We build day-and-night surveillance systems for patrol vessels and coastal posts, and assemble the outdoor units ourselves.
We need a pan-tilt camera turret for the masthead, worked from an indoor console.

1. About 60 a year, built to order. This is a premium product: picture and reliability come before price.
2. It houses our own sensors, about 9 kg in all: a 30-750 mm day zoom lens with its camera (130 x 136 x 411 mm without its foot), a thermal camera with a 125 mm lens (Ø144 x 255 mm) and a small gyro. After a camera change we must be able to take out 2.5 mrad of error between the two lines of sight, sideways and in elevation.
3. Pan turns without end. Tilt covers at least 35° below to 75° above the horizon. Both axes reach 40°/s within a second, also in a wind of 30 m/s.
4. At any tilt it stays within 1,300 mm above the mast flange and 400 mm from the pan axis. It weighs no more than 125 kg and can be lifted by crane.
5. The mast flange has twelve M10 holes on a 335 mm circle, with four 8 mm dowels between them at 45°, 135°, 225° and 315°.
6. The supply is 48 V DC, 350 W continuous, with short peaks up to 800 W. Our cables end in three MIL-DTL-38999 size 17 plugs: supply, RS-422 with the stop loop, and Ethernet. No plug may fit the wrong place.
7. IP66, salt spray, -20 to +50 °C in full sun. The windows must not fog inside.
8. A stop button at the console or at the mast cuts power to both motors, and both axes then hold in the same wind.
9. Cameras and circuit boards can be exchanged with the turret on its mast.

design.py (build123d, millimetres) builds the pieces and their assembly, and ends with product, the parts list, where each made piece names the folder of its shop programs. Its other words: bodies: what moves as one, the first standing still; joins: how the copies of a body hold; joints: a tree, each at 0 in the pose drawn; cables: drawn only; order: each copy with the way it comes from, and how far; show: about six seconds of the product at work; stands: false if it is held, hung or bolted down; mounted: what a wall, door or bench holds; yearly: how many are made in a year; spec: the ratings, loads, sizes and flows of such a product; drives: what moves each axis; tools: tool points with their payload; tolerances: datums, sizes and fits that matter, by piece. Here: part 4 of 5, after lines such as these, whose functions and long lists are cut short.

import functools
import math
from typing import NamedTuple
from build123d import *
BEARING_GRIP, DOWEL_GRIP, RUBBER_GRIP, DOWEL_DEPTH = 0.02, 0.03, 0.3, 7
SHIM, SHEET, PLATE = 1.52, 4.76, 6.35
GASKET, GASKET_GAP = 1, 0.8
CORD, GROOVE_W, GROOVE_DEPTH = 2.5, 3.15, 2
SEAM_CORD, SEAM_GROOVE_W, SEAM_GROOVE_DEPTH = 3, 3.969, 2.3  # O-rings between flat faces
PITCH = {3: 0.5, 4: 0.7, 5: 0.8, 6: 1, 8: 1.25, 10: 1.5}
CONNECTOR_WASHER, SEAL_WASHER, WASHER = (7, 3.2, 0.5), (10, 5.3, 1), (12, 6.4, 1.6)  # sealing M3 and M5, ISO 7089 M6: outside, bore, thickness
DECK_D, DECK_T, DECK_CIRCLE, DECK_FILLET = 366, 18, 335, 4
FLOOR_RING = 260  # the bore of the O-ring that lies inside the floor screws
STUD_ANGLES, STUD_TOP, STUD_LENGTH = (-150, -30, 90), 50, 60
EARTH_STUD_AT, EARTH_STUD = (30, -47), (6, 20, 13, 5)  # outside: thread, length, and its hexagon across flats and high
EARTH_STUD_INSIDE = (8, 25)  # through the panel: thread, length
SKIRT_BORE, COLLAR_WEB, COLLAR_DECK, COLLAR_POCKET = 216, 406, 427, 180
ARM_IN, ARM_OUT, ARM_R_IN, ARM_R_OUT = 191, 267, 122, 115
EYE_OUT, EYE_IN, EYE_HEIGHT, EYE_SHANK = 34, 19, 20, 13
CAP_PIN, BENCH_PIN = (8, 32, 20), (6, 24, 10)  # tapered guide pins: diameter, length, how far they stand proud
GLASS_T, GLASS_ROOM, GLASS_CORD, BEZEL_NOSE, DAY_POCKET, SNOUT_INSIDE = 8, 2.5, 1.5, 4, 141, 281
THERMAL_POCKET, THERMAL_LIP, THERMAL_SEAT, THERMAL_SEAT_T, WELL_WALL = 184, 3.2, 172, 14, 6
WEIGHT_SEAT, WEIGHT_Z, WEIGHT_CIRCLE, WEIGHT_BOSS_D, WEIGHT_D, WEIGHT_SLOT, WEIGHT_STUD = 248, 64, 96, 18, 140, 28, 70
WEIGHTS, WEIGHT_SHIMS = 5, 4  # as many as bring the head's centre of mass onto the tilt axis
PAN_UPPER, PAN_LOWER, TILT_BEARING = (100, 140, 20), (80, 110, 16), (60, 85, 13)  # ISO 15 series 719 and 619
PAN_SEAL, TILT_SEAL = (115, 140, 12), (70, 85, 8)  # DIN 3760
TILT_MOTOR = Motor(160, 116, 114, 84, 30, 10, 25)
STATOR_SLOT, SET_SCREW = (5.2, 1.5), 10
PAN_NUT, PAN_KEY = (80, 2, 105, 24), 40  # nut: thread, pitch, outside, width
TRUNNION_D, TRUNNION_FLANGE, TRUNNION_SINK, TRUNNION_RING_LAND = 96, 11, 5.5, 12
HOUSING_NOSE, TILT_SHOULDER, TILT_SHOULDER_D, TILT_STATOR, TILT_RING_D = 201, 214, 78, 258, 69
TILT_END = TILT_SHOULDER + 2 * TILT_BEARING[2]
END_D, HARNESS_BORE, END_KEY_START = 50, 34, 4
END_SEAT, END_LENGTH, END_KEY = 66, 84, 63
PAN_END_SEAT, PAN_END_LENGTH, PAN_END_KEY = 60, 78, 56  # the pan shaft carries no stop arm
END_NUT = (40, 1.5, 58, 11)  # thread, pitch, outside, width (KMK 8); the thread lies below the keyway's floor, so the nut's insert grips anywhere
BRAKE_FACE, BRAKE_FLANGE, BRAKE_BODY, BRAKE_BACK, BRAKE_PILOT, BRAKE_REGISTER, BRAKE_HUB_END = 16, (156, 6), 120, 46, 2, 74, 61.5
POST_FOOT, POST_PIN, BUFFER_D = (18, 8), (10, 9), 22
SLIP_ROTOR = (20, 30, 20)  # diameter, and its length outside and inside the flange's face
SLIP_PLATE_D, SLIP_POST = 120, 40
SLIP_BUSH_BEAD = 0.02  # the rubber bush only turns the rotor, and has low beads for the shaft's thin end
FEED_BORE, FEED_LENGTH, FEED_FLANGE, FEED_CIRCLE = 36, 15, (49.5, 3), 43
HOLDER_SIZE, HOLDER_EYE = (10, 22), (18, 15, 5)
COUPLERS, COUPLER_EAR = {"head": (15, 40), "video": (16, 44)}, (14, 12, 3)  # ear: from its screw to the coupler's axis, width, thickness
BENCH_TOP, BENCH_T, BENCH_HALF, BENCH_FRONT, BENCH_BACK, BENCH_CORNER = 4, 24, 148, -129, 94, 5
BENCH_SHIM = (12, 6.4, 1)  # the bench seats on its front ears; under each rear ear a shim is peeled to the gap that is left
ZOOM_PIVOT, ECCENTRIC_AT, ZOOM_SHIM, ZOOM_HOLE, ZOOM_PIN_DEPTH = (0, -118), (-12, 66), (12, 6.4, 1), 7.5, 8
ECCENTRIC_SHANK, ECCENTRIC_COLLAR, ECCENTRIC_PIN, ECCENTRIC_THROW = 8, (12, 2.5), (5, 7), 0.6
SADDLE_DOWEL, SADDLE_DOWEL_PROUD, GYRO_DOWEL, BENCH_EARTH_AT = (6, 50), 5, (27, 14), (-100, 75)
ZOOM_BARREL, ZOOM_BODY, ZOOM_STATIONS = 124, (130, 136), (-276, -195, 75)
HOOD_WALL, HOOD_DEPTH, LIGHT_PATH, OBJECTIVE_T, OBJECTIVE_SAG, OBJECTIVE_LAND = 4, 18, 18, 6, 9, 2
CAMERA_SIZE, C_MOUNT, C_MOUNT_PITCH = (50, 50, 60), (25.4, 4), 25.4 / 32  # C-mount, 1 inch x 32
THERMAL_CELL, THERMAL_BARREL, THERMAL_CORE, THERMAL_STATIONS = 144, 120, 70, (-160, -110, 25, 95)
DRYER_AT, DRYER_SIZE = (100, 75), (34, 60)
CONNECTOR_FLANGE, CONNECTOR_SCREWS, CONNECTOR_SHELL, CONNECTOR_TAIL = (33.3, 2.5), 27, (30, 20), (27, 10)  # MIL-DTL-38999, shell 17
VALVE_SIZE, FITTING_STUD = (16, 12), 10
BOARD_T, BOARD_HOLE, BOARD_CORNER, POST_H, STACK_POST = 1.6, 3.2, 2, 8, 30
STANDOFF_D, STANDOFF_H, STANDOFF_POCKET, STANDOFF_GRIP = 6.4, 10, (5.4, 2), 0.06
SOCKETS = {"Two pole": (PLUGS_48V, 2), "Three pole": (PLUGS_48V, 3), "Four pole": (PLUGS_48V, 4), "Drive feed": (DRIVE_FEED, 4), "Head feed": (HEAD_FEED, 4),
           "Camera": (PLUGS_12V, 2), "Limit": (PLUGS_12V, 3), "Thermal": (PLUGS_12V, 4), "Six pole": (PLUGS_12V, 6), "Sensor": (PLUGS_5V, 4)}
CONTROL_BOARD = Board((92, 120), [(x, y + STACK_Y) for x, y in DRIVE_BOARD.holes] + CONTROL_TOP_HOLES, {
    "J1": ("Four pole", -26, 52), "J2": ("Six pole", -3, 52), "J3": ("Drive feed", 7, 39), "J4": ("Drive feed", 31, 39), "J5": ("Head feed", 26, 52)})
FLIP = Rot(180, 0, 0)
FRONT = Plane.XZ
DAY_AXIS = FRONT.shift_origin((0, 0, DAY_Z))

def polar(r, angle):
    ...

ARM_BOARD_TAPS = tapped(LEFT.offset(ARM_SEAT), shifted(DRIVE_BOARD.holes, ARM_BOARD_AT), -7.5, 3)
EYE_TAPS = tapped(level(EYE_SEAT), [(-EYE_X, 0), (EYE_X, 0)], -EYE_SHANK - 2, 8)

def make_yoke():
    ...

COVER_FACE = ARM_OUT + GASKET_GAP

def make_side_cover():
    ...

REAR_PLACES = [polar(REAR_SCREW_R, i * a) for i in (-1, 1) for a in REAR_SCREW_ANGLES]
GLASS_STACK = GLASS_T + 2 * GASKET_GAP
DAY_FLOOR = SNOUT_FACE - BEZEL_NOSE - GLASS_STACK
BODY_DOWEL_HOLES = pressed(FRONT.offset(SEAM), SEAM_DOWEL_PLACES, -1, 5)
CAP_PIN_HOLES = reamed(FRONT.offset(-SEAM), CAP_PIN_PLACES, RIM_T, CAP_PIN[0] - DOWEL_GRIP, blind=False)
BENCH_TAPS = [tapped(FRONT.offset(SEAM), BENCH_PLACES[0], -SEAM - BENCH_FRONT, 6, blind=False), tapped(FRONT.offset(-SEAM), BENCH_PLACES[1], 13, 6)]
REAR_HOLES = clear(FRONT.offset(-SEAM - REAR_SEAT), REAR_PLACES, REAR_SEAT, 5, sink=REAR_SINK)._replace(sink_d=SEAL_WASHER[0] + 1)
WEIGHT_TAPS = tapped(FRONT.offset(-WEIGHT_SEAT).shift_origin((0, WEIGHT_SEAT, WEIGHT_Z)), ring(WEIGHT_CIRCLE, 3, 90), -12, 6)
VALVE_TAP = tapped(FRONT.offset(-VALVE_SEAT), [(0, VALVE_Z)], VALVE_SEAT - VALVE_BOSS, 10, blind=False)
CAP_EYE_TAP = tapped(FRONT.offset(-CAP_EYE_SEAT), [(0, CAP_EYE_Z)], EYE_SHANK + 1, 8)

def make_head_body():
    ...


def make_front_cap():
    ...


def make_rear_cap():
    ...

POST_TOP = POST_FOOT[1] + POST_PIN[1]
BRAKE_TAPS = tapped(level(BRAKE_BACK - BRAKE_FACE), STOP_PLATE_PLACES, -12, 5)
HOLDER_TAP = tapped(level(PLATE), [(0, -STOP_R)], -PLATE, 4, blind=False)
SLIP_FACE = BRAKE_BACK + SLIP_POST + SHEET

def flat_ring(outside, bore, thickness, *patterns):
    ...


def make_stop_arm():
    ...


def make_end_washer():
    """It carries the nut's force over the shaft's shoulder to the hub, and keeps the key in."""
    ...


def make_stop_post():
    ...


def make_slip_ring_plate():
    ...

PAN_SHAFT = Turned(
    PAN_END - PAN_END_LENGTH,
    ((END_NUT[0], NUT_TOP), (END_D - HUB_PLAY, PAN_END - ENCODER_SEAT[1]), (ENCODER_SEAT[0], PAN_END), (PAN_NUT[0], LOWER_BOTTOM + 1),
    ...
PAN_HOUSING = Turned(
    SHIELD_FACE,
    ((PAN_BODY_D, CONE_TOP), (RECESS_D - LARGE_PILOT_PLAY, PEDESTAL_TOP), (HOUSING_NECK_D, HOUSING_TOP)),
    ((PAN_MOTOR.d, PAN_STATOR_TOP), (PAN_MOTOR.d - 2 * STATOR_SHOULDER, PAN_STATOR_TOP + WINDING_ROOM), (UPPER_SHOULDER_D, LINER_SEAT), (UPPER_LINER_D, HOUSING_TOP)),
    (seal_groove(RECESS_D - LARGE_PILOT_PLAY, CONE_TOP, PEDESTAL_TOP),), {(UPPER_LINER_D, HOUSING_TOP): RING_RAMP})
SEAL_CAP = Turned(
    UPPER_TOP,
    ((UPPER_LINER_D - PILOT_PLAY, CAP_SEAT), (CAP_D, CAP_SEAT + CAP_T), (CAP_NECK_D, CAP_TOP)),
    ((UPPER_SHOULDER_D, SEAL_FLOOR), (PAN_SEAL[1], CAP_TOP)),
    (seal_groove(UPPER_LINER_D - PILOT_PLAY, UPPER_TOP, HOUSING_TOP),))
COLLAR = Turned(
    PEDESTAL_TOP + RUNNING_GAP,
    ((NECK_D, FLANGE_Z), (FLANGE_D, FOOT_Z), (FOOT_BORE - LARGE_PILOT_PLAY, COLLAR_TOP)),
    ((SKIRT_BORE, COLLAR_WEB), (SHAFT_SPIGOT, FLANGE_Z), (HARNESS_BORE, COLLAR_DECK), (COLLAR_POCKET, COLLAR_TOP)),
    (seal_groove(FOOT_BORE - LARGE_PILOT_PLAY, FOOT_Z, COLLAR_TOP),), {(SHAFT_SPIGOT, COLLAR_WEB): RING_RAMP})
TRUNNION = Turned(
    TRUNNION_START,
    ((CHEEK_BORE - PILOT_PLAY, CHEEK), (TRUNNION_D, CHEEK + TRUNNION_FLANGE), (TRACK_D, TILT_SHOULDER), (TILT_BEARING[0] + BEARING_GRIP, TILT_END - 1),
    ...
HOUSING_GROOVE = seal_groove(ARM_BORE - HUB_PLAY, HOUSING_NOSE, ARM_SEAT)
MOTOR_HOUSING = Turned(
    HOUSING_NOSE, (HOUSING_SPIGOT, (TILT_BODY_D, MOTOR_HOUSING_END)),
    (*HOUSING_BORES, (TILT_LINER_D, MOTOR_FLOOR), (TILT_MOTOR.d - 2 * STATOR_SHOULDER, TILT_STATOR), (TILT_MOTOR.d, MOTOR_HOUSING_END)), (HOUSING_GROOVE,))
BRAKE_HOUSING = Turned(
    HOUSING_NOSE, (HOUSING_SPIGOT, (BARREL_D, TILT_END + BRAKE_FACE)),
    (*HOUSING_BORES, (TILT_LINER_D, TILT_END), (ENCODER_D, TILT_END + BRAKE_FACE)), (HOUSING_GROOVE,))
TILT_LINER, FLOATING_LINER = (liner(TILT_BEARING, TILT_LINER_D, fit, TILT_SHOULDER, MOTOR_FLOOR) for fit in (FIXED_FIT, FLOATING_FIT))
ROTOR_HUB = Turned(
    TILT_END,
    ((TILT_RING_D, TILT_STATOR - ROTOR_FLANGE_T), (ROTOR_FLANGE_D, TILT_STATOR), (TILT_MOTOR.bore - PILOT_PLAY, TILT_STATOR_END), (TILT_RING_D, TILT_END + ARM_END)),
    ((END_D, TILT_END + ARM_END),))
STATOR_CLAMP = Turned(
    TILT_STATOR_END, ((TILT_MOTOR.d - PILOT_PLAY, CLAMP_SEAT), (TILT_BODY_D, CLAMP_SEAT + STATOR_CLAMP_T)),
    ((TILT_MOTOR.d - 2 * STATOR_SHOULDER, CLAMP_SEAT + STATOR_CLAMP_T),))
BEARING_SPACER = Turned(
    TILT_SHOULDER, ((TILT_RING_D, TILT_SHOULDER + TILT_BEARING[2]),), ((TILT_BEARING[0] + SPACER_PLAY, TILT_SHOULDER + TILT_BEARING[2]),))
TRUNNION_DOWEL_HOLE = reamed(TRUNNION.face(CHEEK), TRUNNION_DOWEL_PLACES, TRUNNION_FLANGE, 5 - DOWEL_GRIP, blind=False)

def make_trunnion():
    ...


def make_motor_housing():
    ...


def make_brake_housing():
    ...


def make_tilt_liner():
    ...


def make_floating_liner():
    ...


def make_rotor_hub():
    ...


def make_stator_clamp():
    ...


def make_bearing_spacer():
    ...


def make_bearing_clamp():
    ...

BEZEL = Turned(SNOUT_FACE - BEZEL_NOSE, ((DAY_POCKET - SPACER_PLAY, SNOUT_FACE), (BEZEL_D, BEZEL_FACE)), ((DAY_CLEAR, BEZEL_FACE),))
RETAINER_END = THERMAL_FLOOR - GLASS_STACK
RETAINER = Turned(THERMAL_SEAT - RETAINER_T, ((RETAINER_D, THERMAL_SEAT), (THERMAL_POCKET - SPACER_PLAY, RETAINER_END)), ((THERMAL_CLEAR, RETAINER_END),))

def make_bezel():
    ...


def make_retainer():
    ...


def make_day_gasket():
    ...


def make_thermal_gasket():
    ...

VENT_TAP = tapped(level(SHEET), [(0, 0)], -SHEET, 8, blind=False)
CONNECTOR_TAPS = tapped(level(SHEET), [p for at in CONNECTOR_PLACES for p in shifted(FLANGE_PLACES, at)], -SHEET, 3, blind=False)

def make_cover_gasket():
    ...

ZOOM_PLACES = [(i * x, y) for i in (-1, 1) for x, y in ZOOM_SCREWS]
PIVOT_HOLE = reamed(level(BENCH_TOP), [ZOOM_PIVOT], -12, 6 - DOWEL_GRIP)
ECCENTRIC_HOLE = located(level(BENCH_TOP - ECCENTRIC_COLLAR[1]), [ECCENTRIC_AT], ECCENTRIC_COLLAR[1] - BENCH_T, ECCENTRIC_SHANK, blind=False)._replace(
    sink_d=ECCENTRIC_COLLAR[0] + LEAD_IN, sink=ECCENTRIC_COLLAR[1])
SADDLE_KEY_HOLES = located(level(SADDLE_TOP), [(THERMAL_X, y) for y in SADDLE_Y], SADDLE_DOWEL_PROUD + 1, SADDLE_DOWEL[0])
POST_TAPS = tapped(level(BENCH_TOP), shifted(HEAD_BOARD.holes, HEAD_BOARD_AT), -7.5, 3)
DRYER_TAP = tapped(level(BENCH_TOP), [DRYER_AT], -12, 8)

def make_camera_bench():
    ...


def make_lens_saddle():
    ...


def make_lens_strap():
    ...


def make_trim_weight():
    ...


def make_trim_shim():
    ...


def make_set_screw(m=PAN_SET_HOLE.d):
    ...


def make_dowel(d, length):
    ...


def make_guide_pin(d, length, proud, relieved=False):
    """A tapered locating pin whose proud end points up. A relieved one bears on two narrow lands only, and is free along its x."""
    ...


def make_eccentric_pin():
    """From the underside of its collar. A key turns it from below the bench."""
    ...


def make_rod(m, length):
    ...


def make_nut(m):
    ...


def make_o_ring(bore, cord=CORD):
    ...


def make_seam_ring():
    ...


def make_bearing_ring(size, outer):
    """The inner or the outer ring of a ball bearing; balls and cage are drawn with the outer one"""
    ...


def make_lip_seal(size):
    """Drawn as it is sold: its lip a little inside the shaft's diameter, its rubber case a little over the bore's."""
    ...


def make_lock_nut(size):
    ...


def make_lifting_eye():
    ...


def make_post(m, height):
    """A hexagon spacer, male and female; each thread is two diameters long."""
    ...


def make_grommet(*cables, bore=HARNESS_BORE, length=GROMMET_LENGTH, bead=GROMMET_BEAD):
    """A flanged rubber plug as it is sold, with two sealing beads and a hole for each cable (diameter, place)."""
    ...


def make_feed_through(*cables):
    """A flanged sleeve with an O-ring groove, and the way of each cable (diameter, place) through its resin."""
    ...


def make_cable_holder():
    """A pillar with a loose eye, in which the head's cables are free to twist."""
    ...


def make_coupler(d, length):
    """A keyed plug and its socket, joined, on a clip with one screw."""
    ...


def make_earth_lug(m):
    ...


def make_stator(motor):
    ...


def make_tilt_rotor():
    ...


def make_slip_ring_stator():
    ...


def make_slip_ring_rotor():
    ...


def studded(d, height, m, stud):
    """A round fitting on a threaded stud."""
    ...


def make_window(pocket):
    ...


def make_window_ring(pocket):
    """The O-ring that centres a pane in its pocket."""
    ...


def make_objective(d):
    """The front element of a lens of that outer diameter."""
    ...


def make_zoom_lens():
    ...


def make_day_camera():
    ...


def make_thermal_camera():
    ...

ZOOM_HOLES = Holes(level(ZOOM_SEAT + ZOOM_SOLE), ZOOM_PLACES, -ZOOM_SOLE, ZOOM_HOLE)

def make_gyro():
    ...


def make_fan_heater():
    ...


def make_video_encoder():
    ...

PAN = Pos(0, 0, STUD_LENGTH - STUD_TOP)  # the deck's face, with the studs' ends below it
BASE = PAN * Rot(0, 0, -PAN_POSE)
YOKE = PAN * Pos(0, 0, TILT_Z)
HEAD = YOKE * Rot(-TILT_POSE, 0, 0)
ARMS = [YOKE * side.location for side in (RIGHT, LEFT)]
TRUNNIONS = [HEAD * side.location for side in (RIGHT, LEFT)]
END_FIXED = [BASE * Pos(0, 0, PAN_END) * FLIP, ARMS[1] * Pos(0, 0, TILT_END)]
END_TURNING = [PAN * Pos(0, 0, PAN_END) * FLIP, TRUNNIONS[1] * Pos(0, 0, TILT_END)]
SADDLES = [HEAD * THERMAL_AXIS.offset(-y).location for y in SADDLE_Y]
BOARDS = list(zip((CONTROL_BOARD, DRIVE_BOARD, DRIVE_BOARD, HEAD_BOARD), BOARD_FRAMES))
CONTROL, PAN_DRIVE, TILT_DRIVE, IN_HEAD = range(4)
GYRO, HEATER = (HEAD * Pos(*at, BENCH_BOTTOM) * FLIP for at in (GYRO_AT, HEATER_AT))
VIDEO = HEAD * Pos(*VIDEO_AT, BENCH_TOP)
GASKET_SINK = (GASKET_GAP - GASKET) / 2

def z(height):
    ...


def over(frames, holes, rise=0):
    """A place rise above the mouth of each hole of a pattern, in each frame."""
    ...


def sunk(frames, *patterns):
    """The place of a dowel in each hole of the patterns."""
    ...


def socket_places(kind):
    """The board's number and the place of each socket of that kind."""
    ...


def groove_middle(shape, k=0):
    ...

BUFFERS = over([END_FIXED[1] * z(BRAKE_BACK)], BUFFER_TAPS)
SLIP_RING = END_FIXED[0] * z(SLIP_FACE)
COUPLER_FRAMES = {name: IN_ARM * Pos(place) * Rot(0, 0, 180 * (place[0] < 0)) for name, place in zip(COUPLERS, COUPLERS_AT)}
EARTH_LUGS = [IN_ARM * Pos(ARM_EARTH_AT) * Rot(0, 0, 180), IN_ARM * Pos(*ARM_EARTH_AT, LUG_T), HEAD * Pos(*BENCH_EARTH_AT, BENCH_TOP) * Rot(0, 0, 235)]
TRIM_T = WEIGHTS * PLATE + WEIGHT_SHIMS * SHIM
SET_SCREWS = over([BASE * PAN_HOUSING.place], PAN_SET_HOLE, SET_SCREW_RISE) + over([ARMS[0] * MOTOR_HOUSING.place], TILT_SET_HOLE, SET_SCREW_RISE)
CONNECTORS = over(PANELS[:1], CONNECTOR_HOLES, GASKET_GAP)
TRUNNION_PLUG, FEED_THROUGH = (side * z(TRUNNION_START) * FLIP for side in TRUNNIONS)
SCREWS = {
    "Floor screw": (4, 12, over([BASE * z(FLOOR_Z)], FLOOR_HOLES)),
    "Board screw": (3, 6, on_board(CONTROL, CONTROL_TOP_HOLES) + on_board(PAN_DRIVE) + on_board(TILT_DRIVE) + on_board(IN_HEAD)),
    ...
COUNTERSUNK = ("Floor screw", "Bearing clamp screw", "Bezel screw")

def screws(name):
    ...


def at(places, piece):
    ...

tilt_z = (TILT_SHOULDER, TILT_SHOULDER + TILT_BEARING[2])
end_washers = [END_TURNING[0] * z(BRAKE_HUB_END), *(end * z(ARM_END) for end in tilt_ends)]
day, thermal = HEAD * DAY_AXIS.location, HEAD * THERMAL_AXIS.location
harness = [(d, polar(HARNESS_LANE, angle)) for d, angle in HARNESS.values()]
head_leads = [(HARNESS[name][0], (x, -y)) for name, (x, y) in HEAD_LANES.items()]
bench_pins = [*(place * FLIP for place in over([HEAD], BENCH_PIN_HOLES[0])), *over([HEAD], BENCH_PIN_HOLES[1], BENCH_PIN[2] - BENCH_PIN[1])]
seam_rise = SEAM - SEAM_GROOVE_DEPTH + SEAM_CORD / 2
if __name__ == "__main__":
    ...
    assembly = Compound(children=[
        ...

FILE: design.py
        *at(BUFFERS, make_stop_post()),  # Stop post
        *at([post * z(POST_FOOT[1]) for post in BUFFERS], flat_ring(BUFFER_D, *POST_PIN)),  # Buffer
        *at([post * z(POST_TOP) for post in BUFFERS], flat_ring(*WASHER)),  # Post washer
        *screws("Post screw"),  # Post screw
        END_TURNING[1] * z(BRAKE_HUB_END) * make_stop_arm(),  # Stop arm-1
        *at(end_washers, make_end_washer()),  # End washer
        *at([washer * z(SHEET) for washer in end_washers], make_lock_nut(END_NUT)),  # End nut
        *at(SET_SCREWS, make_set_screw()),  # Stator set screw

        *at(over([END_FIXED[0] * z(BRAKE_FACE)], BRAKE_TAPS), make_post(5, SLIP_POST)),  # Slip ring post
        SLIP_RING * z(-SHEET) * make_slip_ring_plate(),  # Slip ring plate-1
        *screws("Slip plate screw"),  # Slip plate screw
        SLIP_RING * make_slip_ring_stator(),  # Slip ring stator-1
        END_TURNING[0] * z(SLIP_FACE) * make_slip_ring_rotor(),  # Slip ring rotor-1
        *screws("Slip ring screw"),  # Slip ring screw
        END_TURNING[0] * z(PAN_END_LENGTH) * make_grommet((SLIP_ROTOR[0] - RUBBER_GRIP, (0, 0)), bead=SLIP_BUSH_BEAD),  # Slip ring coupling-1
        PAN * z(COLLAR_DECK) * make_grommet(*harness),  # Harness grommet-1

        TRUNNION_PLUG * make_grommet(bore=FEED_BORE),  # Trunnion plug-1
        FEED_THROUGH * make_feed_through(*head_leads),  # Feed-through-1
        FEED_THROUGH * z(-FEED_LENGTH / 2) * make_o_ring(FEED_BORE - 2 * GROOVE_DEPTH),  # Feed-through ring-1
        *screws("Feed-through screw"),  # Feed-through screw
        *at(over([END_FIXED[1] * z(BRAKE_BACK)], HOLDER_TAP), make_cable_holder()),  # Cable holder
        COUPLER_FRAMES["head"] * make_coupler(*COUPLERS["head"]),  # Supply coupler-1
        COUPLER_FRAMES["video"] * make_coupler(*COUPLERS["video"]),  # Video coupler-1
        *screws("Coupler screw"),  # Coupler screw
        *at(EARTH_LUGS, make_earth_lug(4)),  # Earth lug
        *screws("Earth screw"),  # Earth screw

        YOKE * make_yoke(),  # Yoke-1
        *at(over([YOKE], EYE_TAPS), make_lifting_eye()),  # Lifting eye
        *at([arm * z(COVER_FACE) for arm in ARMS], make_side_cover()),  # Side cover
        *at([arm * z(ARM_OUT + GASKET_SINK) for arm in ARMS], make_cover_gasket()),  # Cover gasket
        *screws("Cover screw"),  # Cover screw
        *at([side * TRUNNION.place for side in TRUNNIONS], make_trunnion()),  # Trunnion
        *at([side * groove_middle(TRUNNION) for side in TRUNNIONS], make_o_ring(TRUNNION.grooves[0][0])),  # Trunnion ring
        *at(over([side * TRUNNION.place for side in TRUNNIONS], TRUNNION_DOWEL_HOLE, -TRUNNION_FLANGE), make_dowel(5, 16)),  # Trunnion dowel
        *screws("Trunnion screw"),  # Trunnion screw
        ARMS[0] * MOTOR_HOUSING.place * make_motor_housing(),  # Motor housing-1
        ARMS[1] * BRAKE_HOUSING.place * make_brake_housing(),  # Brake housing-1
        ARMS[0] * TILT_LINER.place * make_tilt_liner(),  # Tilt liner-1
        ARMS[1] * FLOATING_LINER.place * make_floating_liner(),  # Floating liner-1
        *at([arm * groove_middle(MOTOR_HOUSING) for arm in ARMS], make_o_ring(HOUSING_GROOVE[0])),  # Arm ring
        *at([arm * z(HOUSING_NOSE + TILT_SEAL[2]) * FLIP for arm in ARMS], make_lip_seal(TILT_SEAL)),  # Tilt seal
        *screws("Housing screw"),  # Housing screw
        *at([TRUNNIONS[0] * z(h) for h in tilt_z], make_bearing_ring(TILT_BEARING, False)),  # Fixed bearing inner
        *at([ARMS[0] * z(h) for h in tilt_z], make_bearing_ring(TILT_BEARING, True)),  # Fixed bearing outer
        TRUNNIONS[1] * BEARING_SPACER.place * make_bearing_spacer(),  # Bearing spacer-1
        TRUNNIONS[1] * z(tilt_z[1]) * make_bearing_ring(TILT_BEARING, False),  # Floating bearing inner-1
        ARMS[1] * z(tilt_z[1]) * make_bearing_ring(TILT_BEARING, True),  # Floating bearing outer-1
        ARMS[0] * z(TILT_END) * make_bearing_clamp(),  # Bearing clamp-1
        *screws("Bearing clamp screw"),  # Bearing clamp screw
        TRUNNIONS[0] * ROTOR_HUB.place * make_rotor_hub(),  # Rotor hub-1
        ARMS[0] * z(TILT_STATOR) * make_stator(TILT_MOTOR),  # Tilt stator-1
        TRUNNIONS[0] * z(TILT_STATOR) * make_tilt_rotor(),  # Tilt rotor-1
        *screws("Rotor screw"),  # Rotor screw
        ARMS[0] * STATOR_CLAMP.place * make_stator_clamp(),  # Stator clamp-1
        *screws("Stator clamp screw"),  # Stator clamp screw

        HEAD * make_head_body(),  # Head body-1
        *at(sunk([HEAD], BODY_DOWEL_HOLES), make_dowel(5, 12)),  # Head dowel
        *at(over([HEAD], CAP_PIN_HOLES, CAP_PIN[2] - CAP_PIN[1]), make_guide_pin(*CAP_PIN)),  # Cap pin
        bench_pins[0] * make_guide_pin(*BENCH_PIN),  # Bench pin-1
        *at(bench_pins[1:], make_guide_pin(*BENCH_PIN, relieved=True)),  # Relieved bench pin
        *at([HEAD * FRONT.offset(way * seam_rise).location for way in (1, -1)], make_seam_ring()),  # Seam ring
        HEAD * make_front_cap(),  # Front cap-1
        *screws("Front cap screw"),  # Front cap screw
        day * z(DAY_FLOOR + GASKET_GAP) * make_window(DAY_POCKET),  # Day window-1
        day * z(DAY_FLOOR + GLASS_STACK / 2) * make_window_ring(DAY_POCKET),  # Day ring-1
        *at([day * z(DAY_FLOOR + GASKET_SINK + k * (GLASS_T + GASKET_GAP)) for k in (0, 1)], make_day_gasket()),  # Day gasket
        day * BEZEL.place * make_bezel(),  # Bezel-1
        *screws("Bezel screw"),  # Bezel screw
        thermal * z(RETAINER_END + GASKET_GAP) * make_window(THERMAL_POCKET),  # Thermal window-1
        thermal * z(RETAINER_END + GLASS_STACK / 2) * make_window_ring(THERMAL_POCKET),  # Thermal ring-1
        *at([thermal * z(RETAINER_END + GASKET_SINK + k * (GLASS_T + GASKET_GAP)) for k in (1, 0)], make_thermal_gasket()),  # Thermal gasket
        thermal * RETAINER.place * make_retainer(),  # Retainer-1
        *screws("Retainer screw"),  # Retainer screw
        HEAD * make_rear_cap(),  # Rear cap-1
        *at(over([HEAD], REAR_HOLES), flat_ring(*SEAL_WASHER)),  # Sealing washer
        *screws("Rear cap screw"),  # Rear cap screw
        *at(over([HEAD], VALVE_TAP), studded(*VALVE_SIZE, VALVE_TAP.d, FITTING_STUD)),  # Purge valve
        *at(over([HEAD], CAP_EYE_TAP), make_set_screw(CAP_EYE_TAP.d)),  # Eye plug
        *at([HEAD * WEIGHT_TAPS.face.offset(WEIGHT_SHIMS * SHIM + k * PLATE).location for k in range(WEIGHTS)], make_trim_weight()),  # Trim weight
        *at([HEAD * WEIGHT_TAPS.face.offset(k * SHIM).location for k in range(WEIGHT_SHIMS)], make_trim_shim()),  # Trim shim
        *at(over([HEAD], WEIGHT_TAPS, WEIGHT_STUD + WEIGHT_TAPS.depth), make_rod(6, WEIGHT_STUD)),  # Weight stud
        *at(over([HEAD], WEIGHT_TAPS, TRIM_T), flat_ring(*WASHER)),  # Weight washer
        *at(over([HEAD], WEIGHT_TAPS, TRIM_T + WASHER[2]), make_nut(6)),  # Weight nut
        HEAD * make_camera_bench(),  # Camera bench-1
        *at(over([HEAD], BENCH_TAPS[1]), flat_ring(*BENCH_SHIM)),  # Bench shim
        *screws("Bench screw"),  # Bench screw
        *screws("Front bench screw"),  # Front bench screw
        *at(over([HEAD], PIVOT_HOLE, PIVOT_HOLE.depth), make_dowel(6, 18)),  # Zoom dowel
        *at(over([HEAD], ECCENTRIC_HOLE), make_eccentric_pin()),  # Eccentric pin
        *at([HEAD * Pos(*place, BENCH_TOP) for place in ZOOM_PLACES], flat_ring(*ZOOM_SHIM)),  # Zoom shim
        HEAD * make_zoom_lens(),  # Zoom lens-1
        day * z(-ZOOM_STATIONS[0] - HOOD_DEPTH) * make_objective(ZOOM_BARREL),  # Zoom objective-1
        day * z(-ZOOM_STATIONS[2]) * make_day_camera(),  # Day camera-1
        *at(over([HEAD], ZOOM_HOLES), flat_ring(*WASHER)),  # Zoom washer
        *screws("Zoom screw"),  # Zoom screw
        *at(SADDLES, make_lens_saddle()),  # Lens saddle
        *at(over([HEAD], SADDLE_KEY_HOLES, -SADDLE_DOWEL_PROUD), make_dowel(*SADDLE_DOWEL)),  # Saddle dowel
        *screws("Saddle screw"),  # Saddle screw
        HEAD * make_thermal_camera(),  # Thermal camera-1
        thermal * z(-THERMAL_STATIONS[0] - HOOD_DEPTH) * make_objective(THERMAL_CELL),  # Thermal objective-1
        *at(SADDLES, make_lens_strap()),  # Lens strap
        *screws("Strap screw"),  # Strap screw
        GYRO * make_gyro(),  # Gyro-1
        HEATER * make_fan_heater(),  # Fan heater-1
        VIDEO * make_video_encoder(),  # Video encoder-1
        *screws("Unit screw"),  # Unit screw
        *at(over([HEAD], DRYER_TAP), studded(*DRYER_SIZE, DRYER_TAP.d, FITTING_STUD)),  # Desiccant
        *at(over([YOKE], ARM_BOARD_TAPS) + over([HEAD], POST_TAPS), make_post(3, POST_H)),  # Board post
    ])


# ================================================================ the product
WHITE, ANODISED, BLACK = "#e9e9df paint", "aluminium", "#1c1c1e paint"
CAST, BAR, SHEET_ALLOY, STAINLESS = "aluminium A356", "aluminium 6061-T6", "aluminium 5052-H32", "stainless steel 316"
MADE = {
    (CAST, WHITE): ("Pedestal", "Yoke", "Side cover", "Head body", "Front cap", "Rear cap"),
    (BAR, WHITE): ("Collar", "Bezel"),
    (BAR, ANODISED): ("Pan housing", "Seal cap", "End shield", "Upper spacer", "Lower spacer", "Motor housing", "Brake housing",
                      "Rotor hub", "Stator clamp", "Bearing spacer"),
    (BAR, BLACK): ("Retainer", "Camera bench", "Lens saddle", "Lens strap"),
    (SHEET_ALLOY, WHITE): ("Service plate", "Connector panel"),
    (SHEET_ALLOY, ANODISED): ("Floor plate", "Slip ring plate"),
    (STAINLESS, "stainless steel"): ("Pan shaft", "Trunnion", "Stop post", "Bearing clamp", "End washer"),
    ("stainless steel 420", "stainless steel"): ("Upper liner", "Lower liner", "Tilt liner", "Floating liner"),
    ("structural steel S355", "zinc steel"): ("Stop plate", "Stop arm"),
    ("mild steel S235", "zinc steel"): ("Trim weight", "Trim shim"),
    ("rubber EPDM", "black rubber"): ("Day gasket", "Thermal gasket"),
    ("silicone", "white rubber"): ("Panel gasket", "Cover gasket"),
    ("FR4", "green plastic"): ("Control board", "Drive board", "Head board"),
}
PAINTED_SCREWS = ("Cover screw", "Neck screw", "Panel screw", "Connector screw")


def thread(male, d, pitch, start, end):
    return {"male": male, "d": d, "pitch": pitch, "from": list(start), "to": list(end)}


def taps(holes):
    return [thread(False, holes.d, PITCH[holes.d], seat.position, (seat * z(-abs(holes.depth))).position) for seat in holes.seats]


def stud(m, length=FITTING_STUD):
    return [thread(True, m, PITCH[m], (0, 0, 0), (0, 0, -length))]


def bought(name, material, finish, grams, threads=None):
    return {"bought": name, "material": material, "finish": finish, "grams": grams, **({"threads": threads} if threads else {})}


def bearing(piece, name, grams):
    return {f"{piece} {part}": bought(name, "bearing steel 100Cr6", "steel", round(grams * share)) for part, share in (("inner", 0.4), ("outer", 0.6))}


def o_ring(bore, cord=CORD):
    return {"bought": f"ORING {bore:.0f}x{cord}", "material": "rubber EPDM", "finish": "black rubber"}


def lock_nut(name, size, grams):
    return bought(name.format(*size), "steel C45", "blackened steel", grams, [thread(False, *size[:2], (0, 0, 0), (0, 0, size[3]))])


def post(m, height, grams):
    return bought(f"hexagon spacer M{m} x {height}, male and female", "brass C360", "nickel", grams,
                  [*stud(m, 2 * m), thread(False, m, PITCH[m], (0, 0, height), (0, 0, height - 2 * m))])


def locating_pin(kind, d, length, grams):
    return bought(f"{kind} locating pin {d} x {length}", "stainless steel 420", "stainless steel", grams)


def receptacle(insert, position):
    return bought(f"sealed circular receptacle MIL-DTL-38999 shell 17, {insert}, key position {position}", STAINLESS, "chrome", 70)


def copies(name, first=1, last=None):
    """The names of a piece's copies from first to last; all of them, for screws."""
    return [f"{name}-{k}" for k in range(first, (last or len(SCREWS[name][2])) + 1)]


def half(name, k):
    """The first (0) or the second (1) half of a kind of screw."""
    names = copies(name)
    return names[k * len(names) // 2:(k + 1) * len(names) // 2]


def one(*names, k=1):
    return [f"{name}-{k}" for name in names]


def pair(*names):
    return [f"{name}-{k}" for name in names for k in (1, 2)]


BOARD_NAMES = ("Control board-1", "Drive board-1", "Drive board-2", "Head board-1")
BOARD_SOCKETS = [[f"{kind} socket-{n}" for kind in SOCKETS for n, (on, _) in enumerate(socket_places(kind), 1) if on == k] for k in range(len(BOARDS))]
STANDOFFS, CLOCKING = copies("Standoff", 1, len(CONTROL_BOARD.holes)), copies("Clocking dowel", 1, 8)
PAN_MOTOR_NAME = "frameless torque motor 170 x 50, 48 V, 20 N m at 2.8 A, 50 N m at 7 A"
TILT_MOTOR_NAME = "frameless torque motor 160 x 30, 48 V, 10 N m at 2 A, 25 N m at 5 A"
BRAKE_NAME, ENCODER_NAME = "spring-applied brake 48 V 20 W, 30 N m, bore 50", "absolute ring encoder 20 bit, 5 V 0.5 W, bore 50"
SLIP_RING_NAME = "capsule slip ring 45 x 65, 48 V: three rings of 10 A, eight of 3 A, and Gigabit Ethernet"
ZOOM_NAME, THERMAL_NAME = "motorised zoom lens 30-750 mm F4.6, C-mount, 12 V 2 W", "uncooled thermal camera 640 x 480 with 125 mm F1.0 lens, 12 V 5 W"
CAMERA_THREAD = DAY_AXIS.offset(-ZOOM_STATIONS[2])

PIECES = {
    **{name: {"folder": name.lower().replace(" ", "_"), "material": material, "finish": finish} for (material, finish), names in MADE.items() for name in names},
    **{name: {"bought": f"{'ISO10642' if name in COUNTERSUNK else 'ISO4762'} M{m}x{length}", "material": STAINLESS,
              "finish": WHITE if name in PAINTED_SCREWS else "stainless steel"} for name, (m, length, _) in SCREWS.items()},
    **{f"{kind} socket": bought(f"keyed board header with plug, {series.name} {series.pitch} mm, {poles} poles, {series.rating}", "PA6 V0", f"{series.colour} plastic",
                                round(poles * series.pitch * series.width * series.height / 300, 1)) for kind, (series, poles) in SOCKETS.items()},
    **bearing("Upper bearing", "angular contact ball bearing 71920 AC", 800),
    **bearing("Lower bearing", "angular contact ball bearing 71916 AC", 360),
    **bearing("Fixed bearing", "angular contact ball bearing 71912 AC", 190),
    **bearing("Floating bearing", "deep groove ball bearing 61912 C3", 200),
    "Pan stator": bought(PAN_MOTOR_NAME, "electrical steel M270-35A", "copper", 3700),
    "Pan rotor": bought(PAN_MOTOR_NAME, "steel C45", "blackened steel", 2000),
    "Tilt stator": bought(TILT_MOTOR_NAME, "electrical steel M270-35A", "copper", 2200),
    "Tilt rotor": bought(TILT_MOTOR_NAME, "steel C45", "blackened steel", 1000),
    "Brake body": bought(BRAKE_NAME, "steel C45", "blackened steel", 1700, taps(BRAKE_TAPS)),
    "Brake hub": bought(BRAKE_NAME, "steel C45", "steel", 480),
    "Encoder head": bought(ENCODER_NAME, BAR, "green plastic", 120),
    "Encoder ring": bought(ENCODER_NAME, "stainless steel 304", "stainless steel", 230),
    "Slip ring stator": bought(SLIP_RING_NAME, BAR, "aluminium", 220),
    "Slip ring rotor": bought(SLIP_RING_NAME, "PBT-GF30", "black plastic", 30),
    "Limit switch": bought("inductive limit switch 12 V, normally closed, range 2.5 mm", "PBT-GF30", "yellow plastic", 8),
    "Buffer": bought(f"polyurethane sleeve {BUFFER_D} x {POST_PIN[0]} x {POST_PIN[1]}, 90 Shore A", "TPU", "orange plastic", 3),
    "Harness grommet": bought(f"slit cable grommet for a bore of {HARNESS_BORE}, four ways", "rubber EPDM", "black rubber", 15),
    "Feed-through": bought(f"gas-tight flanged cable feed-through for a bore of {FEED_BORE}, three leads potted in epoxy", BAR, "aluminium", 40),
    "Trunnion plug": bought(f"sealing plug for a bore of {FEED_BORE}", "rubber EPDM", "black rubber", 19),
    "Slip ring coupling": bought(f"flanged rubber bush {HARNESS_BORE} x {SLIP_ROTOR[0]}", "rubber EPDM", "black rubber", 12),
    "Cable holder": bought(f"snap-open cable guide of {HOLDER_EYE[1]} on an M4 pillar", "PA6", "white plastic", 3, stud(HOLDER_TAP.d, PLATE)),
    "Supply coupler": bought("M12 plug and socket, A-coded, 4 poles, 60 V 4 A, on a clip", "PBT-GF30", "black plastic", 16),
    "Video coupler": bought("M12 plug and socket, X-coded, Ethernet, on a clip", "PBT-GF30", "green plastic", 20),
    "Earth lug": bought("ring terminal M4, 2.5 mm2", "copper", "nickel", 1), "Stud lug": bought("ring terminal M8, 2.5 mm2", "copper", "nickel", 2),
    "Earth stud": bought("earthing stud M6 on an M8 thread, with its sealing ring", STAINLESS, "stainless steel", 19,
                         [*stud(*EARTH_STUD_INSIDE), thread(True, EARTH_STUD[0], PITCH[EARTH_STUD[0]], (0, 0, EARTH_STUD[3]), (0, 0, EARTH_STUD[1]))]),
    "Earth lock washer": bought("serrated lock washer DIN 6798 A M8", STAINLESS, "stainless steel", 0.7),
    "Bonding lock washer": bought("serrated lock washer DIN 6798 A M6", STAINLESS, "stainless steel", 0.3),
    "Connector gasket": bought("conductive flange gasket MIL-DTL-83528 for shell 17, nickel-graphite silicone", "silicone", "grey rubber", 1),
    "Pan seal": bought("rotary shaft seal 115x140x12, PTFE-faced lip", "rubber FKM", "black rubber", 85),
    "Tilt seal": bought("rotary shaft seal 70x85x8, PTFE-faced lip", "rubber FKM", "black rubber", 22),
    **{name: o_ring(shape.grooves[k][0]) for name, shape, k in (("Housing ring", PAN_HOUSING, 0), ("Cap ring", SEAL_CAP, 0), ("Shaft ring", PAN_SHAFT, 2),
                                                                ("Collar ring", COLLAR, 0), ("Trunnion ring", TRUNNION, 0), ("Arm ring", MOTOR_HOUSING, 0))},
    "Day ring": o_ring(DAY_POCKET - 2 * GLASS_CORD, GLASS_CORD), "Thermal ring": o_ring(THERMAL_POCKET - 2 * GLASS_CORD, GLASS_CORD),
    "Floor ring": o_ring(FLOOR_RING, SEAM_CORD), "Feed-through ring": o_ring(FEED_BORE - 2 * GROOVE_DEPTH),
    "Seam ring": bought("O-ring 450 x 3, laid to the shape of its groove", "rubber EPDM", "black rubber", 12),
    "Pan nut": lock_nut("precision lock nut M{}x{}, {} x {}, with face holes and axial locking screws", PAN_NUT, 660),
    "End nut": lock_nut("shaft nut KMK 8, M{}x{}, with locking insert", END_NUT, 110),
    "Rotor key": bought(f"parallel key DIN 6885-3 A 14x6x{PAN_KEY}", "steel C45", "steel", 24),
    "End key": bought(f"parallel key DIN 6885-3 AB 14x6x{END_KEY}", "steel C45", "steel", 40),
    "Pan end key": bought(f"parallel key DIN 6885-3 AB 14x6x{PAN_END_KEY}", "steel C45", "steel", 36),
    "Stator set screw": {"bought": f"ISO4026 M5x{SET_SCREW}"},
    "Eye plug": {"bought": f"ISO4026 M8x{SET_SCREW}", "material": STAINLESS, "finish": "stainless steel"},
    "Shaft dowel": {"bought": "ISO2338 8x20"}, "Housing dowel": {"bought": "ISO2338 5x14"}, "Clocking dowel": {"bought": "ISO2338 4x12"},
    # These dowels stand outside the seals, where salt water reaches them.
    **{name: {"bought": size, "material": STAINLESS, "finish": "stainless steel"} for name, size in (
        ("Foot dowel", "ISO2338 6x16"), ("Head dowel", "ISO2338 5x12"), ("Trunnion dowel", "ISO2338 5x16"))},
    "Zoom dowel": {"bought": "ISO2338 6x18"}, "Saddle dowel": {"bought": "ISO2338 {}x{}".format(*SADDLE_DOWEL)},
    "Cap pin": locating_pin("tapered round", *CAP_PIN[:2], 11),
    "Bench pin": locating_pin("tapered round", *BENCH_PIN[:2], 5), "Relieved bench pin": locating_pin("tapered diamond", *BENCH_PIN[:2], 4),
    "Eccentric pin": bought(f"eccentric adjusting pin {ECCENTRIC_SHANK} with collar, throw {ECCENTRIC_THROW}", "stainless steel 420", "stainless steel", 11),
    **{name: bought("laminated shim washer {} x {} x {}, layers of 0.05".format(*size), "stainless steel 304", "stainless steel", 0.6)
       for name, size in (("Zoom shim", ZOOM_SHIM), ("Bench shim", BENCH_SHIM))},
    "Weight stud": {"bought": f"ROD M6x{WEIGHT_STUD}"}, "Weight nut": {"bought": "ISO4032 M6"},
    **{name: {"bought": size, "material": STAINLESS, "finish": "stainless steel"} for name, size in (
        ("Deck stud", f"ROD M10x{STUD_LENGTH}"), ("Deck washer", "ISO7089 M10"), ("Deck nut", "ISO4032 M10"), ("Earth washer", "ISO7089 M8"),
        ("Earth nut", "ISO4032 M8"), ("Bonding washer", "ISO7089 M6"), ("Bonding nut", "ISO4032 M6"), ("Zoom washer", "ISO7089 M6"))},
    "Weight washer": {"bought": "ISO7089 M6"}, "Post washer": {"bought": "ISO7089 M6"},
    "Sealing washer": {"bought": "NYLON M5"},
    "Connector washer": bought("metal sealing washer M3, {} x {} x {}".format(*CONNECTOR_WASHER), STAINLESS, "stainless steel", 0.1),
    "Standoff": bought(f"concealed-head self-clinching standoff M3 x {STANDOFF_H}", "stainless steel 303", "stainless steel", 2.5,
                       [thread(False, 3, PITCH[3], (0, 0, STANDOFF_H), (0, 0, STANDOFF_H - 6))]),
    "Board post": post(3, POST_H, 2), "Stack post": post(3, STACK_POST, 6), "Slip ring post": post(5, SLIP_POST, 19),
    "Lifting eye": bought("lifting eye bolt M8", STAINLESS, WHITE, 50, stud(EYE_TAPS.d, EYE_SHANK)),
    "Connector": receptacle("insert 17-6, 23 A", "N"), "Data connector": receptacle("insert 17-35", "A"),
    "Video connector": receptacle("Quadrax insert for Ethernet", "B"),
    "Vent": bought("membrane breather vent M8 with its sealing ring, IP67", "PA6", "black plastic", 2, stud(VENT_TAP.d)),
    "Purge valve": bought("nitrogen purge valve M10 with its sealing ring", STAINLESS, "stainless steel", 22, stud(VALVE_TAP.d)),
    "Desiccant": bought("desiccant cartridge 34 x 60 on an M8 stud", BAR, "aluminium", 60, stud(DRYER_TAP.d)),
    "Day window": bought(f"coated optical glass window {DAY_POCKET - GLASS_ROOM} x {GLASS_T}", "glass", "#7466c4 glass", 305),
    "Thermal window": bought(f"hard-coated germanium window {THERMAL_POCKET - GLASS_ROOM} x {GLASS_T}", "glass", "chrome", 1110),
    "Zoom objective": bought(ZOOM_NAME, "glass", "#4f9a78 glass", 280),
    "Zoom lens": bought(ZOOM_NAME, BAR, BLACK, 4700, [thread(True, C_MOUNT[0], C_MOUNT_PITCH, CAMERA_THREAD.origin, CAMERA_THREAD.offset(-C_MOUNT[1]).origin)]),
    "Day camera": bought("1/2 inch colour CCD camera, C-mount, 12 V 4 W", BAR, "grey paint", 300,
                         [thread(False, C_MOUNT[0], C_MOUNT_PITCH, (0, 0, 0), (0, 0, -2 * C_MOUNT[1]))]),
    "Thermal camera": bought(THERMAL_NAME, BAR, BLACK, 2600),
    "Thermal objective": bought(THERMAL_NAME, "glass", "chrome", 800),
    "Gyro": bought("two-axis fibre-optic gyro, 5 V 3 W", BAR, "gold", 350),
    "Fan heater": bought("PTC fan heater 48 V 60 W with thermostat and thermal fuse", "PA6-GF30 V0", "black plastic", 200),
    "Video encoder": bought("two-channel video encoder with tracker, Ethernet, 12 V 5 W", BAR, "aluminium", 160),
}


def end_fixed(k):
    """What stands still at the braked end of the pan (0) or the tilt (1) shaft."""
    return [*one("Encoder head", "Brake body", k=k + 1), *half("Encoder screw", k), *half("Brake screw", k)]


def end_turning(k):
    return one("Encoder ring", "Brake hub", "End washer", "End nut", k=k + 1)


def board_screws(k):
    """Two hold the top of the control board, and four each of the others."""
    return copies("Board screw", max(4 * k - 1, 1), 4 * k + 2)


def all_of(*kinds):
    return [name for kind in kinds for name in copies(kind)]


FRONT_PINS = [*pair("Head dowel"), "Bench pin-1", "Relieved bench pin-1"]
REAR_PINS = [*pair("Cap pin"), *copies("Relieved bench pin", 2, 3)]
TRIM = [*copies("Trim shim", 1, WEIGHT_SHIMS), *copies("Trim weight", 1, WEIGHTS)]

BODIES = {
    "pedestal": ["Pedestal-1", "Slip ring stator-1", *end_fixed(0)],
    "yoke": [
        *one("Yoke", "Collar", "Pan shaft", "Upper spacer", "Lower spacer", "Rotor key", "Pan rotor", "Pan nut", "Shaft ring", "Collar ring", "Shaft dowel", "Foot dowel",
             "Pan end key", "Slip ring rotor", "Slip ring coupling", "Harness grommet", "Motor housing", "Brake housing", "Floating bearing outer", "Bearing clamp",
             "Tilt liner", "Floating liner", "Tilt stator", "Stator clamp", "Stop plate", "Cable holder", "Supply coupler", "Video coupler", "Earth screw"),
        *one("Stator set screw", "Drive board", k=2), *copies("Housing dowel", 2, 3), *CLOCKING[3:6], *copies("Board post", 1, 4),
        *pair("Upper bearing inner", "Lower bearing inner", "Fixed bearing outer", "Lifting eye", "Side cover", "Cover gasket", "Arm ring", "Tilt seal",
              "Limit switch", "Stop post", "Buffer", "Post washer", "Earth lug"),
        *all_of("Shaft screw", "Neck screw", "Cover screw", "Housing screw", "Bearing clamp screw", "Stator clamp screw", "Stop plate screw", "Switch screw",
                "Post screw", "Coupler screw"), *board_screws(TILT_DRIVE), *BOARD_SOCKETS[TILT_DRIVE], *end_turning(0), *end_fixed(1)],
    "head": [
        *one("Head body", "Front cap", "Rear cap", "Day window", "Day ring", "Thermal window", "Thermal ring", "Bezel", "Retainer", "Purge valve", "Eye plug", "Camera bench",
             "Zoom lens", "Zoom objective", "Zoom dowel", "Eccentric pin", "Day camera", "Thermal camera", "Thermal objective", "Gyro", "Fan heater", "Video encoder",
             "Desiccant", "Head board", "Feed-through", "Feed-through ring", "Trunnion plug", "Bearing spacer", "Floating bearing inner", "Rotor hub", "Tilt rotor",
             "Stop arm"),
        *pair("Trunnion", "Trunnion dowel", "Trunnion ring", "End key", "Fixed bearing inner", "Seam ring", "Day gasket", "Thermal gasket", "Lens saddle",
              "Saddle dowel", "Lens strap", "Bench shim"),
        *one("End washer", "End nut", "Earth lug", k=3), "Earth screw-2", *end_turning(1), *FRONT_PINS, *REAR_PINS, *CLOCKING[6:], *TRIM,
        *copies("Zoom shim", 1, 4), *copies("Zoom washer", 1, 4),
        *(name for kind in ("Weight stud", "Weight washer", "Weight nut") for name in copies(kind, 1, 3)),
        *copies("Sealing washer", 1, len(REAR_PLACES)), *copies("Board post", 5, 8), *board_screws(IN_HEAD), *BOARD_SOCKETS[IN_HEAD],
        *all_of("Trunnion screw", "Rotor screw", "Front cap screw", "Rear cap screw", "Bezel screw", "Retainer screw", "Front bench screw", "Bench screw", "Zoom screw",
                "Saddle screw", "Strap screw", "Unit screw", "Feed-through screw")],
}

PRESSED = {
    "Pan shaft-1": [*pair("Upper bearing inner", "Lower bearing inner"), *one("Shaft dowel", "Encoder ring", "Slip ring coupling")],
    "Pan housing-1": ["Upper liner-1", "Housing dowel-1", CLOCKING[0]],
    "End shield-1": ["Lower liner-1", *CLOCKING[1:3]],
    "Seal cap-1": ["Pan seal-1"],
    "Slip ring coupling-1": ["Slip ring rotor-1"],
    "Collar-1": ["Foot dowel-1", "Harness grommet-1"],
    "Yoke-1": copies("Housing dowel", 2, 3),
    "Motor housing-1": one("Tilt seal", "Tilt liner"),
    "Brake housing-1": ["Tilt seal-2", "Floating liner-1", *CLOCKING[3:5]],
    "Brake body-2": CLOCKING[5:6],
    "Trunnion-1": [*pair("Fixed bearing inner"), *one("Trunnion dowel", "Trunnion plug", "Rotor hub")],
    "Trunnion-2": ["Floating bearing inner-1", *one("Trunnion dowel", "Encoder ring", k=2)],
    "Head body-1": FRONT_PINS + REAR_PINS,
    "Camera bench-1": ["Zoom dowel-1", *CLOCKING[6:]],
    **{f"Lens saddle-{k}": [f"Saddle dowel-{k}"] for k in (1, 2)},
    **{f"{channel} window-1": [f"{channel} ring-1"] for channel in ("Day", "Thermal")},
    "Service plate-1": STANDOFFS,
}
JOINS = [
    *([name, host, "press"] for host, names in PRESSED.items() for name in names),
    ["Pan stator-1", "Pan housing-1", "glue"],
    *([socket, board, "solder"] for board, names in zip(BOARD_NAMES, BOARD_SOCKETS) for socket in names),
    *([strap, "Thermal camera-1", "clamp"] for strap in pair("Lens strap")),
]


# ---------------------------------------------------------------- order of assembly
def way(frame, x, y, z_):
    """A direction in that frame."""
    return [round(v, 5) for v in (frame * Pos(x, y, z_)).position - frame.position]


def put(names, direction=None, travel=0):
    names = [names] if isinstance(names, str) else names
    return {"put": names, **({"from": direction, "travel": travel} if direction else {})}


def each(names, direction, travel):
    """One after the other, all from the same side."""
    return [put(name, direction, travel) for name in names]


def stretched(*names):
    """O-rings are opened over their spigots."""
    return [{"put": [name], "in_place": "opened"} for name in names]


def group(name, *steps):
    return {"group": name, "steps": list(steps)}


def both_rings(name, k):
    return one(f"{name} inner", f"{name} outer", k=k)


def braked_end(k, key, out):
    """Key, encoder and brake go onto the end of the pan (0) or the tilt (1) shaft."""
    n = k + 1
    return each([key, one("Encoder head", "Encoder ring", k=n), half("Encoder screw", k), one("Brake body", "Brake hub", k=n), half("Brake screw", k)], out, 100)


def board_group(k, up):
    return group(f"board {k + 1}", put(BOARD_NAMES[k]), put(BOARD_SOCKETS[k], up, 30))


ABOVE, BELOW, TO_RIGHT, TO_LEFT = [0, 0, 1], [0, 0, -1], [1, 0, 0], [-1, 0, 0]
AHEAD, BEHIND, HEAD_UP, HEAD_DOWN = (way(HEAD, *v) for v in ((0, -1, 0), (0, 1, 0), (0, 0, 1), (0, 0, -1)))
PAD_RIGHT, PAD_LEFT = way(BASE, 1, 0, 0), way(BASE, -1, 0, 0)

# The cables are laid in and plugged as their grommet, feed-through and boards go in, and have no steps of their own
# The tilt bearings are drawn onto the trunnions by the end threads; the fixed pair stands face to face, and so forgives a small lean.
ORDER = [
    group("seal cap", put("Seal cap-1"), put("Pan seal-1", ABOVE, 20), *stretched("Cap ring-1")),
    group("collar", put("Collar-1"), put("Foot dowel-1", ABOVE, 20), *stretched("Collar ring-1")),
    group("pan housing", put("Pan housing-1"), put("Upper liner-1", ABOVE, 60), put("Housing dowel-1", BELOW, 120), put(CLOCKING[0], BELOW, 20)),
    group("end shield", put("End shield-1"), put("Lower liner-1", ABOVE, 60), put(CLOCKING[1:3], BELOW, 40)),
    group("slip ring", put("Slip ring plate-1"), *each([one("Slip ring stator", "Slip ring rotor"), copies("Slip ring screw")], BELOW, 80)),
    group("pan unit",
          put("Pan shaft-1"), put("Shaft dowel-1", ABOVE, 20),
          *each([both_rings("Upper bearing", 1), both_rings("Upper bearing", 2), "Upper spacer-1"], BELOW, 260),
          put("Rotor key-1", TO_RIGHT, 30), put("@pan housing", BELOW, 270), put("@seal cap", ABOVE, 50), put(copies("Seal cap screw"), ABOVE, 40),
          *stretched("Shaft ring-1", "Housing ring-1"),
          put(one("Pan stator", "Pan rotor"), BELOW, 210), put("Stator set screw-1", PAD_RIGHT, 30),
          *each(["Lower spacer-1", "@end shield", copies("Shield screw"), both_rings("Lower bearing", 1), both_rings("Lower bearing", 2), "Pan nut-1"], BELOW, 160),
          *braked_end(0, "Pan end key-1", BELOW),
          *each(["End washer-1", "End nut-1", "Slip ring coupling-1", copies("Slip ring post", 1, 4), "@slip ring", copies("Slip plate screw")], BELOW, 80),
          put("@collar", ABOVE, 60), *each([copies("Shaft screw"), "Harness grommet-1"], ABOVE, 50), put("Yoke-1", ABOVE, 40), put(copies("Neck screw"), BELOW, 300)),
    group("head body", put("Head body-1"), put(FRONT_PINS, AHEAD, 30), put(REAR_PINS, BEHIND, 30), put("Seam ring-1", AHEAD, 20), put("Seam ring-2", BEHIND, 30)),
    group("feed-through", put("Feed-through-1"), *stretched("Feed-through ring-1")),
    group("trunnion 1", put("Trunnion-1"), put("Trunnion dowel-1", TO_LEFT, 40), *stretched("Trunnion ring-1"), put("Trunnion plug-1", TO_LEFT, 30)),
    group("trunnion 2", put("Trunnion-2"), put("Trunnion dowel-2", TO_RIGHT, 40), *stretched("Trunnion ring-2"),
          *each(["@feed-through", copies("Feed-through screw")], TO_RIGHT, 30)),
    group("motor housing", put("Motor housing-1"), put("Tilt liner-1", TO_RIGHT, 90), put("Tilt seal-1", TO_LEFT, 20), *stretched("Arm ring-1")),
    group("brake housing", put("Brake housing-1"), put(["Floating liner-1", *CLOCKING[3:5]], TO_LEFT, 50), put("Tilt seal-2", TO_RIGHT, 20), *stretched("Arm ring-2")),
    group("front cap", put("Front cap-1"),
          *each(["Day gasket-1", "Day window-1", "Day ring-1", "Day gasket-2", "Bezel-1", copies("Bezel screw")], AHEAD, 40),
          *each(["Thermal gasket-1", "Thermal window-1", "Thermal ring-1", "Thermal gasket-2", "Retainer-1", copies("Retainer screw")], BEHIND, 70)),
    *(board_group(k, up) for k, up in enumerate((PAD_RIGHT, PAD_RIGHT, TO_LEFT, HEAD_UP))),
    *(group(f"saddle {k}", put(f"Lens saddle-{k}"), put(f"Saddle dowel-{k}", HEAD_UP, 60)) for k in (1, 2)),
    group("bench", put("Camera bench-1"), put(CLOCKING[6:], HEAD_DOWN, 20),
          *each(["@saddle 1", "@saddle 2"], HEAD_DOWN, 30), put(copies("Saddle screw"), HEAD_UP, 50),
          *each([one("Zoom dowel", "Eccentric pin"), copies("Zoom shim", 1, 4), "Earth lug-3", "Earth screw-2", copies("Board post", 5, 8), "@board 4",
                 board_screws(IN_HEAD)], HEAD_UP, 40),
          put(one("Video encoder", "Desiccant"), HEAD_UP, 40), put(copies("Unit screw", 9), HEAD_UP, 70),
          put(one("Zoom lens", "Zoom objective"), HEAD_UP, 80), put("Day camera-1", BEHIND, 40),
          put(one("Gyro", "Fan heater"), HEAD_DOWN, 110), put(copies("Unit screw", 1, 8), HEAD_DOWN, 120),
          *each([one("Thermal camera", "Thermal objective"), pair("Lens strap"), copies("Strap screw")], HEAD_DOWN, 110),
          *each([copies("Zoom washer", 1, 4), copies("Zoom screw")], HEAD_UP, 180)),
    group("rear cap", put("Rear cap-1"), *each(["Purge valve-1", "Eye plug-1"], BEHIND, 60),
          *each([copies("Weight stud", 1, 3), *TRIM, copies("Weight washer", 1, 3), copies("Weight nut", 1, 3)], AHEAD, 150)),
    group("service plate", put("Service plate-1"), put("Vent-1", PAD_LEFT, 30),
          *each([STANDOFFS, "@board 1", board_screws(CONTROL), copies("Stack post", 1, 4), "@board 2", board_screws(PAN_DRIVE)], PAD_RIGHT, 50)),
    group("connector panel", put("Connector panel-1"),
          *each([copies("Connector gasket", 1, 3), one("Connector", "Data connector", "Video connector"), copies("Connector washer", 1, len(CONNECTOR_TAPS.places)),
                 copies("Connector screw"), "Earth stud-1"], PAD_RIGHT, 40),
          *each([*one("Earth lock washer", "Earth nut", "Stud lug", "Earth washer"), *one("Earth lock washer", "Earth nut", k=2)], PAD_LEFT, 40),
          *each([*pair("Bonding washer"), *one("Bonding lock washer", "Bonding nut")], PAD_RIGHT, 40)),

    put("Pedestal-1"), put("@pan unit", ABOVE, 300), put(copies("Cartridge screw"), BELOW, 400),
    put("@head body", ABOVE, 440),
    *each(["Housing dowel-2", "@trunnion 1", half("Trunnion screw", 0), "@motor housing", half("Housing screw", 0), both_rings("Fixed bearing", 1),
           both_rings("Fixed bearing", 2), "Bearing clamp-1", copies("Bearing clamp screw"), "End key-2", "Rotor hub-1", "End washer-3", "End nut-3",
           one("Tilt stator", "Tilt rotor"), copies("Rotor screw")], TO_RIGHT, 160),
    put("Stator set screw-2", [0, 1, 0], 50), *each(["Stator clamp-1", copies("Stator clamp screw")], TO_RIGHT, 60),
    *each(["Housing dowel-3", "@trunnion 2", half("Trunnion screw", 1), "@brake housing", half("Housing screw", 1), "Bearing spacer-1",
           both_rings("Floating bearing", 1)], TO_LEFT, 160),
    *braked_end(1, "End key-1", TO_LEFT),
    *each([CLOCKING[5], "Stop plate-1", copies("Stop plate screw"), pair("Limit switch"), copies("Switch screw"), "Stop arm-1", "End washer-2", "End nut-2",
           pair("Stop post"), pair("Buffer"), pair("Post washer"), copies("Post screw"), "Cable holder-1"], TO_LEFT, 60),
    *each([copies("Board post", 1, 4), "@board 3", board_screws(TILT_DRIVE), one("Supply coupler", "Video coupler"), copies("Coupler screw"),
           *pair("Earth lug"), "Earth screw-1"], TO_LEFT, 100),
    put("@front cap", AHEAD, 200), put(copies("Front cap screw"), BEHIND, 330),
    *each(["@bench", copies("Front bench screw")], BEHIND, 460), put(pair("Bench shim"), HEAD_UP, 30),
    *each([copies("Bench screw"), "@rear cap", copies("Sealing washer", 1, len(REAR_PLACES)), copies("Rear cap screw")], BEHIND, 460),
    *each(["Floor ring-1", "Floor plate-1", copies("Floor screw")], BELOW, 60),
    *each(["Panel gasket-1", "@connector panel", half("Panel screw", 0)], PAD_RIGHT, 60),
    *each(["Panel gasket-2", "@service plate", half("Panel screw", 1)], PAD_LEFT, 100),
    *each(["Cover gasket-1", "Side cover-1", half("Cover screw", 0)], TO_RIGHT, 100),
    *each(["Cover gasket-2", "Side cover-2", half("Cover screw", 1)], TO_LEFT, 100),
    put(pair("Lifting eye"), ABOVE, 30),
    put(copies("Deck stud", 1, 3), BELOW, 70),
    *({"put": [f"{name}-{k}"], "path": [[0, 0, STUD_TOP], way(BASE, *polar(DECK_D, angle), 0)]}
      for name in ("Deck washer", "Deck nut") for k, angle in enumerate(STUD_ANGLES, 1)),
]

# ---------------------------------------------------------------- cables
def cable(d, *waypoints):
    """A cable through waypoints (body, frame, x, y, z): straight between them, and bent round each at 3.5 diameters."""
    bodies = [w[0] for w in waypoints]
    points = [(frame * Pos(*xyz)).position for _, frame, *xyz in waypoints]
    ways = [(b - a).normalized() for a, b in zip(points, points[1:])]
    through = [(bodies[0], points[0], ways[0])]
    for body, corner, before, after in zip(bodies[1:], points[1:], ways, ways[1:]):
        half_turn, radius = math.radians(before.get_angle(after)) / 2, 3.5 * d
        if half_turn < 0.02:
            through.append((body, corner, after))
            continue
        reach = radius * math.tan(half_turn)
        middle = corner + (after - before).normalized() * radius * (1 / math.cos(half_turn) - 1)
        through += [(body, corner - before * reach, before), (body, middle, (before + after).normalized()), (body, corner + after * reach, after)]
    through.append((bodies[-1], points[-1], ways[-1]))
    return {"d": d, "finish": "black rubber", "through": [[body, [round(v, 2) for v in p], [round(v, 4) for v in w]] for body, p, w in through]}


def in_base(*points, frame=BASE):
    return [("pedestal", frame, *p) for p in points]


def in_yoke(*points, frame=YOKE):
    return [("yoke", frame, *p) for p in points]


def in_head(*points):
    return [("head", HEAD, *p) for p in points]


def in_arm(*points):
    """Inside the left arm: ahead of the tilt axis, above it, and out from the ball's centre."""
    return in_yoke(*points, frame=ARMS[1])


def plug(board, reference, rise):
    """From the plug in a board's socket straight up, to rise above the board."""
    layout, frame = BOARDS[board]
    kind, x, y = layout.sockets[reference]
    return [(("pedestal", "pedestal", "yoke", "head")[board], frame, x, y, h) for h in (BOARD_T + SOCKETS[kind][0].height, rise)]


def connector_tail(k, run):
    return [("pedestal", CONNECTORS[k], 0, 0, -CONNECTOR_TAIL[1] - r) for r in (0, run)]


def coupler_end(name, way_, run):
    """Out of the top (1) or the bottom (-1) of a coupler."""
    (d, length), frame = COUPLERS[name], COUPLER_FRAMES[name]
    up = way_ * round((frame * Pos(0, 1)).position.Z - frame.position.Z)
    return in_yoke(*((COUPLER_EAR[0], up * (length / 2 + r), d / 2) for r in (0, run)), frame=frame)
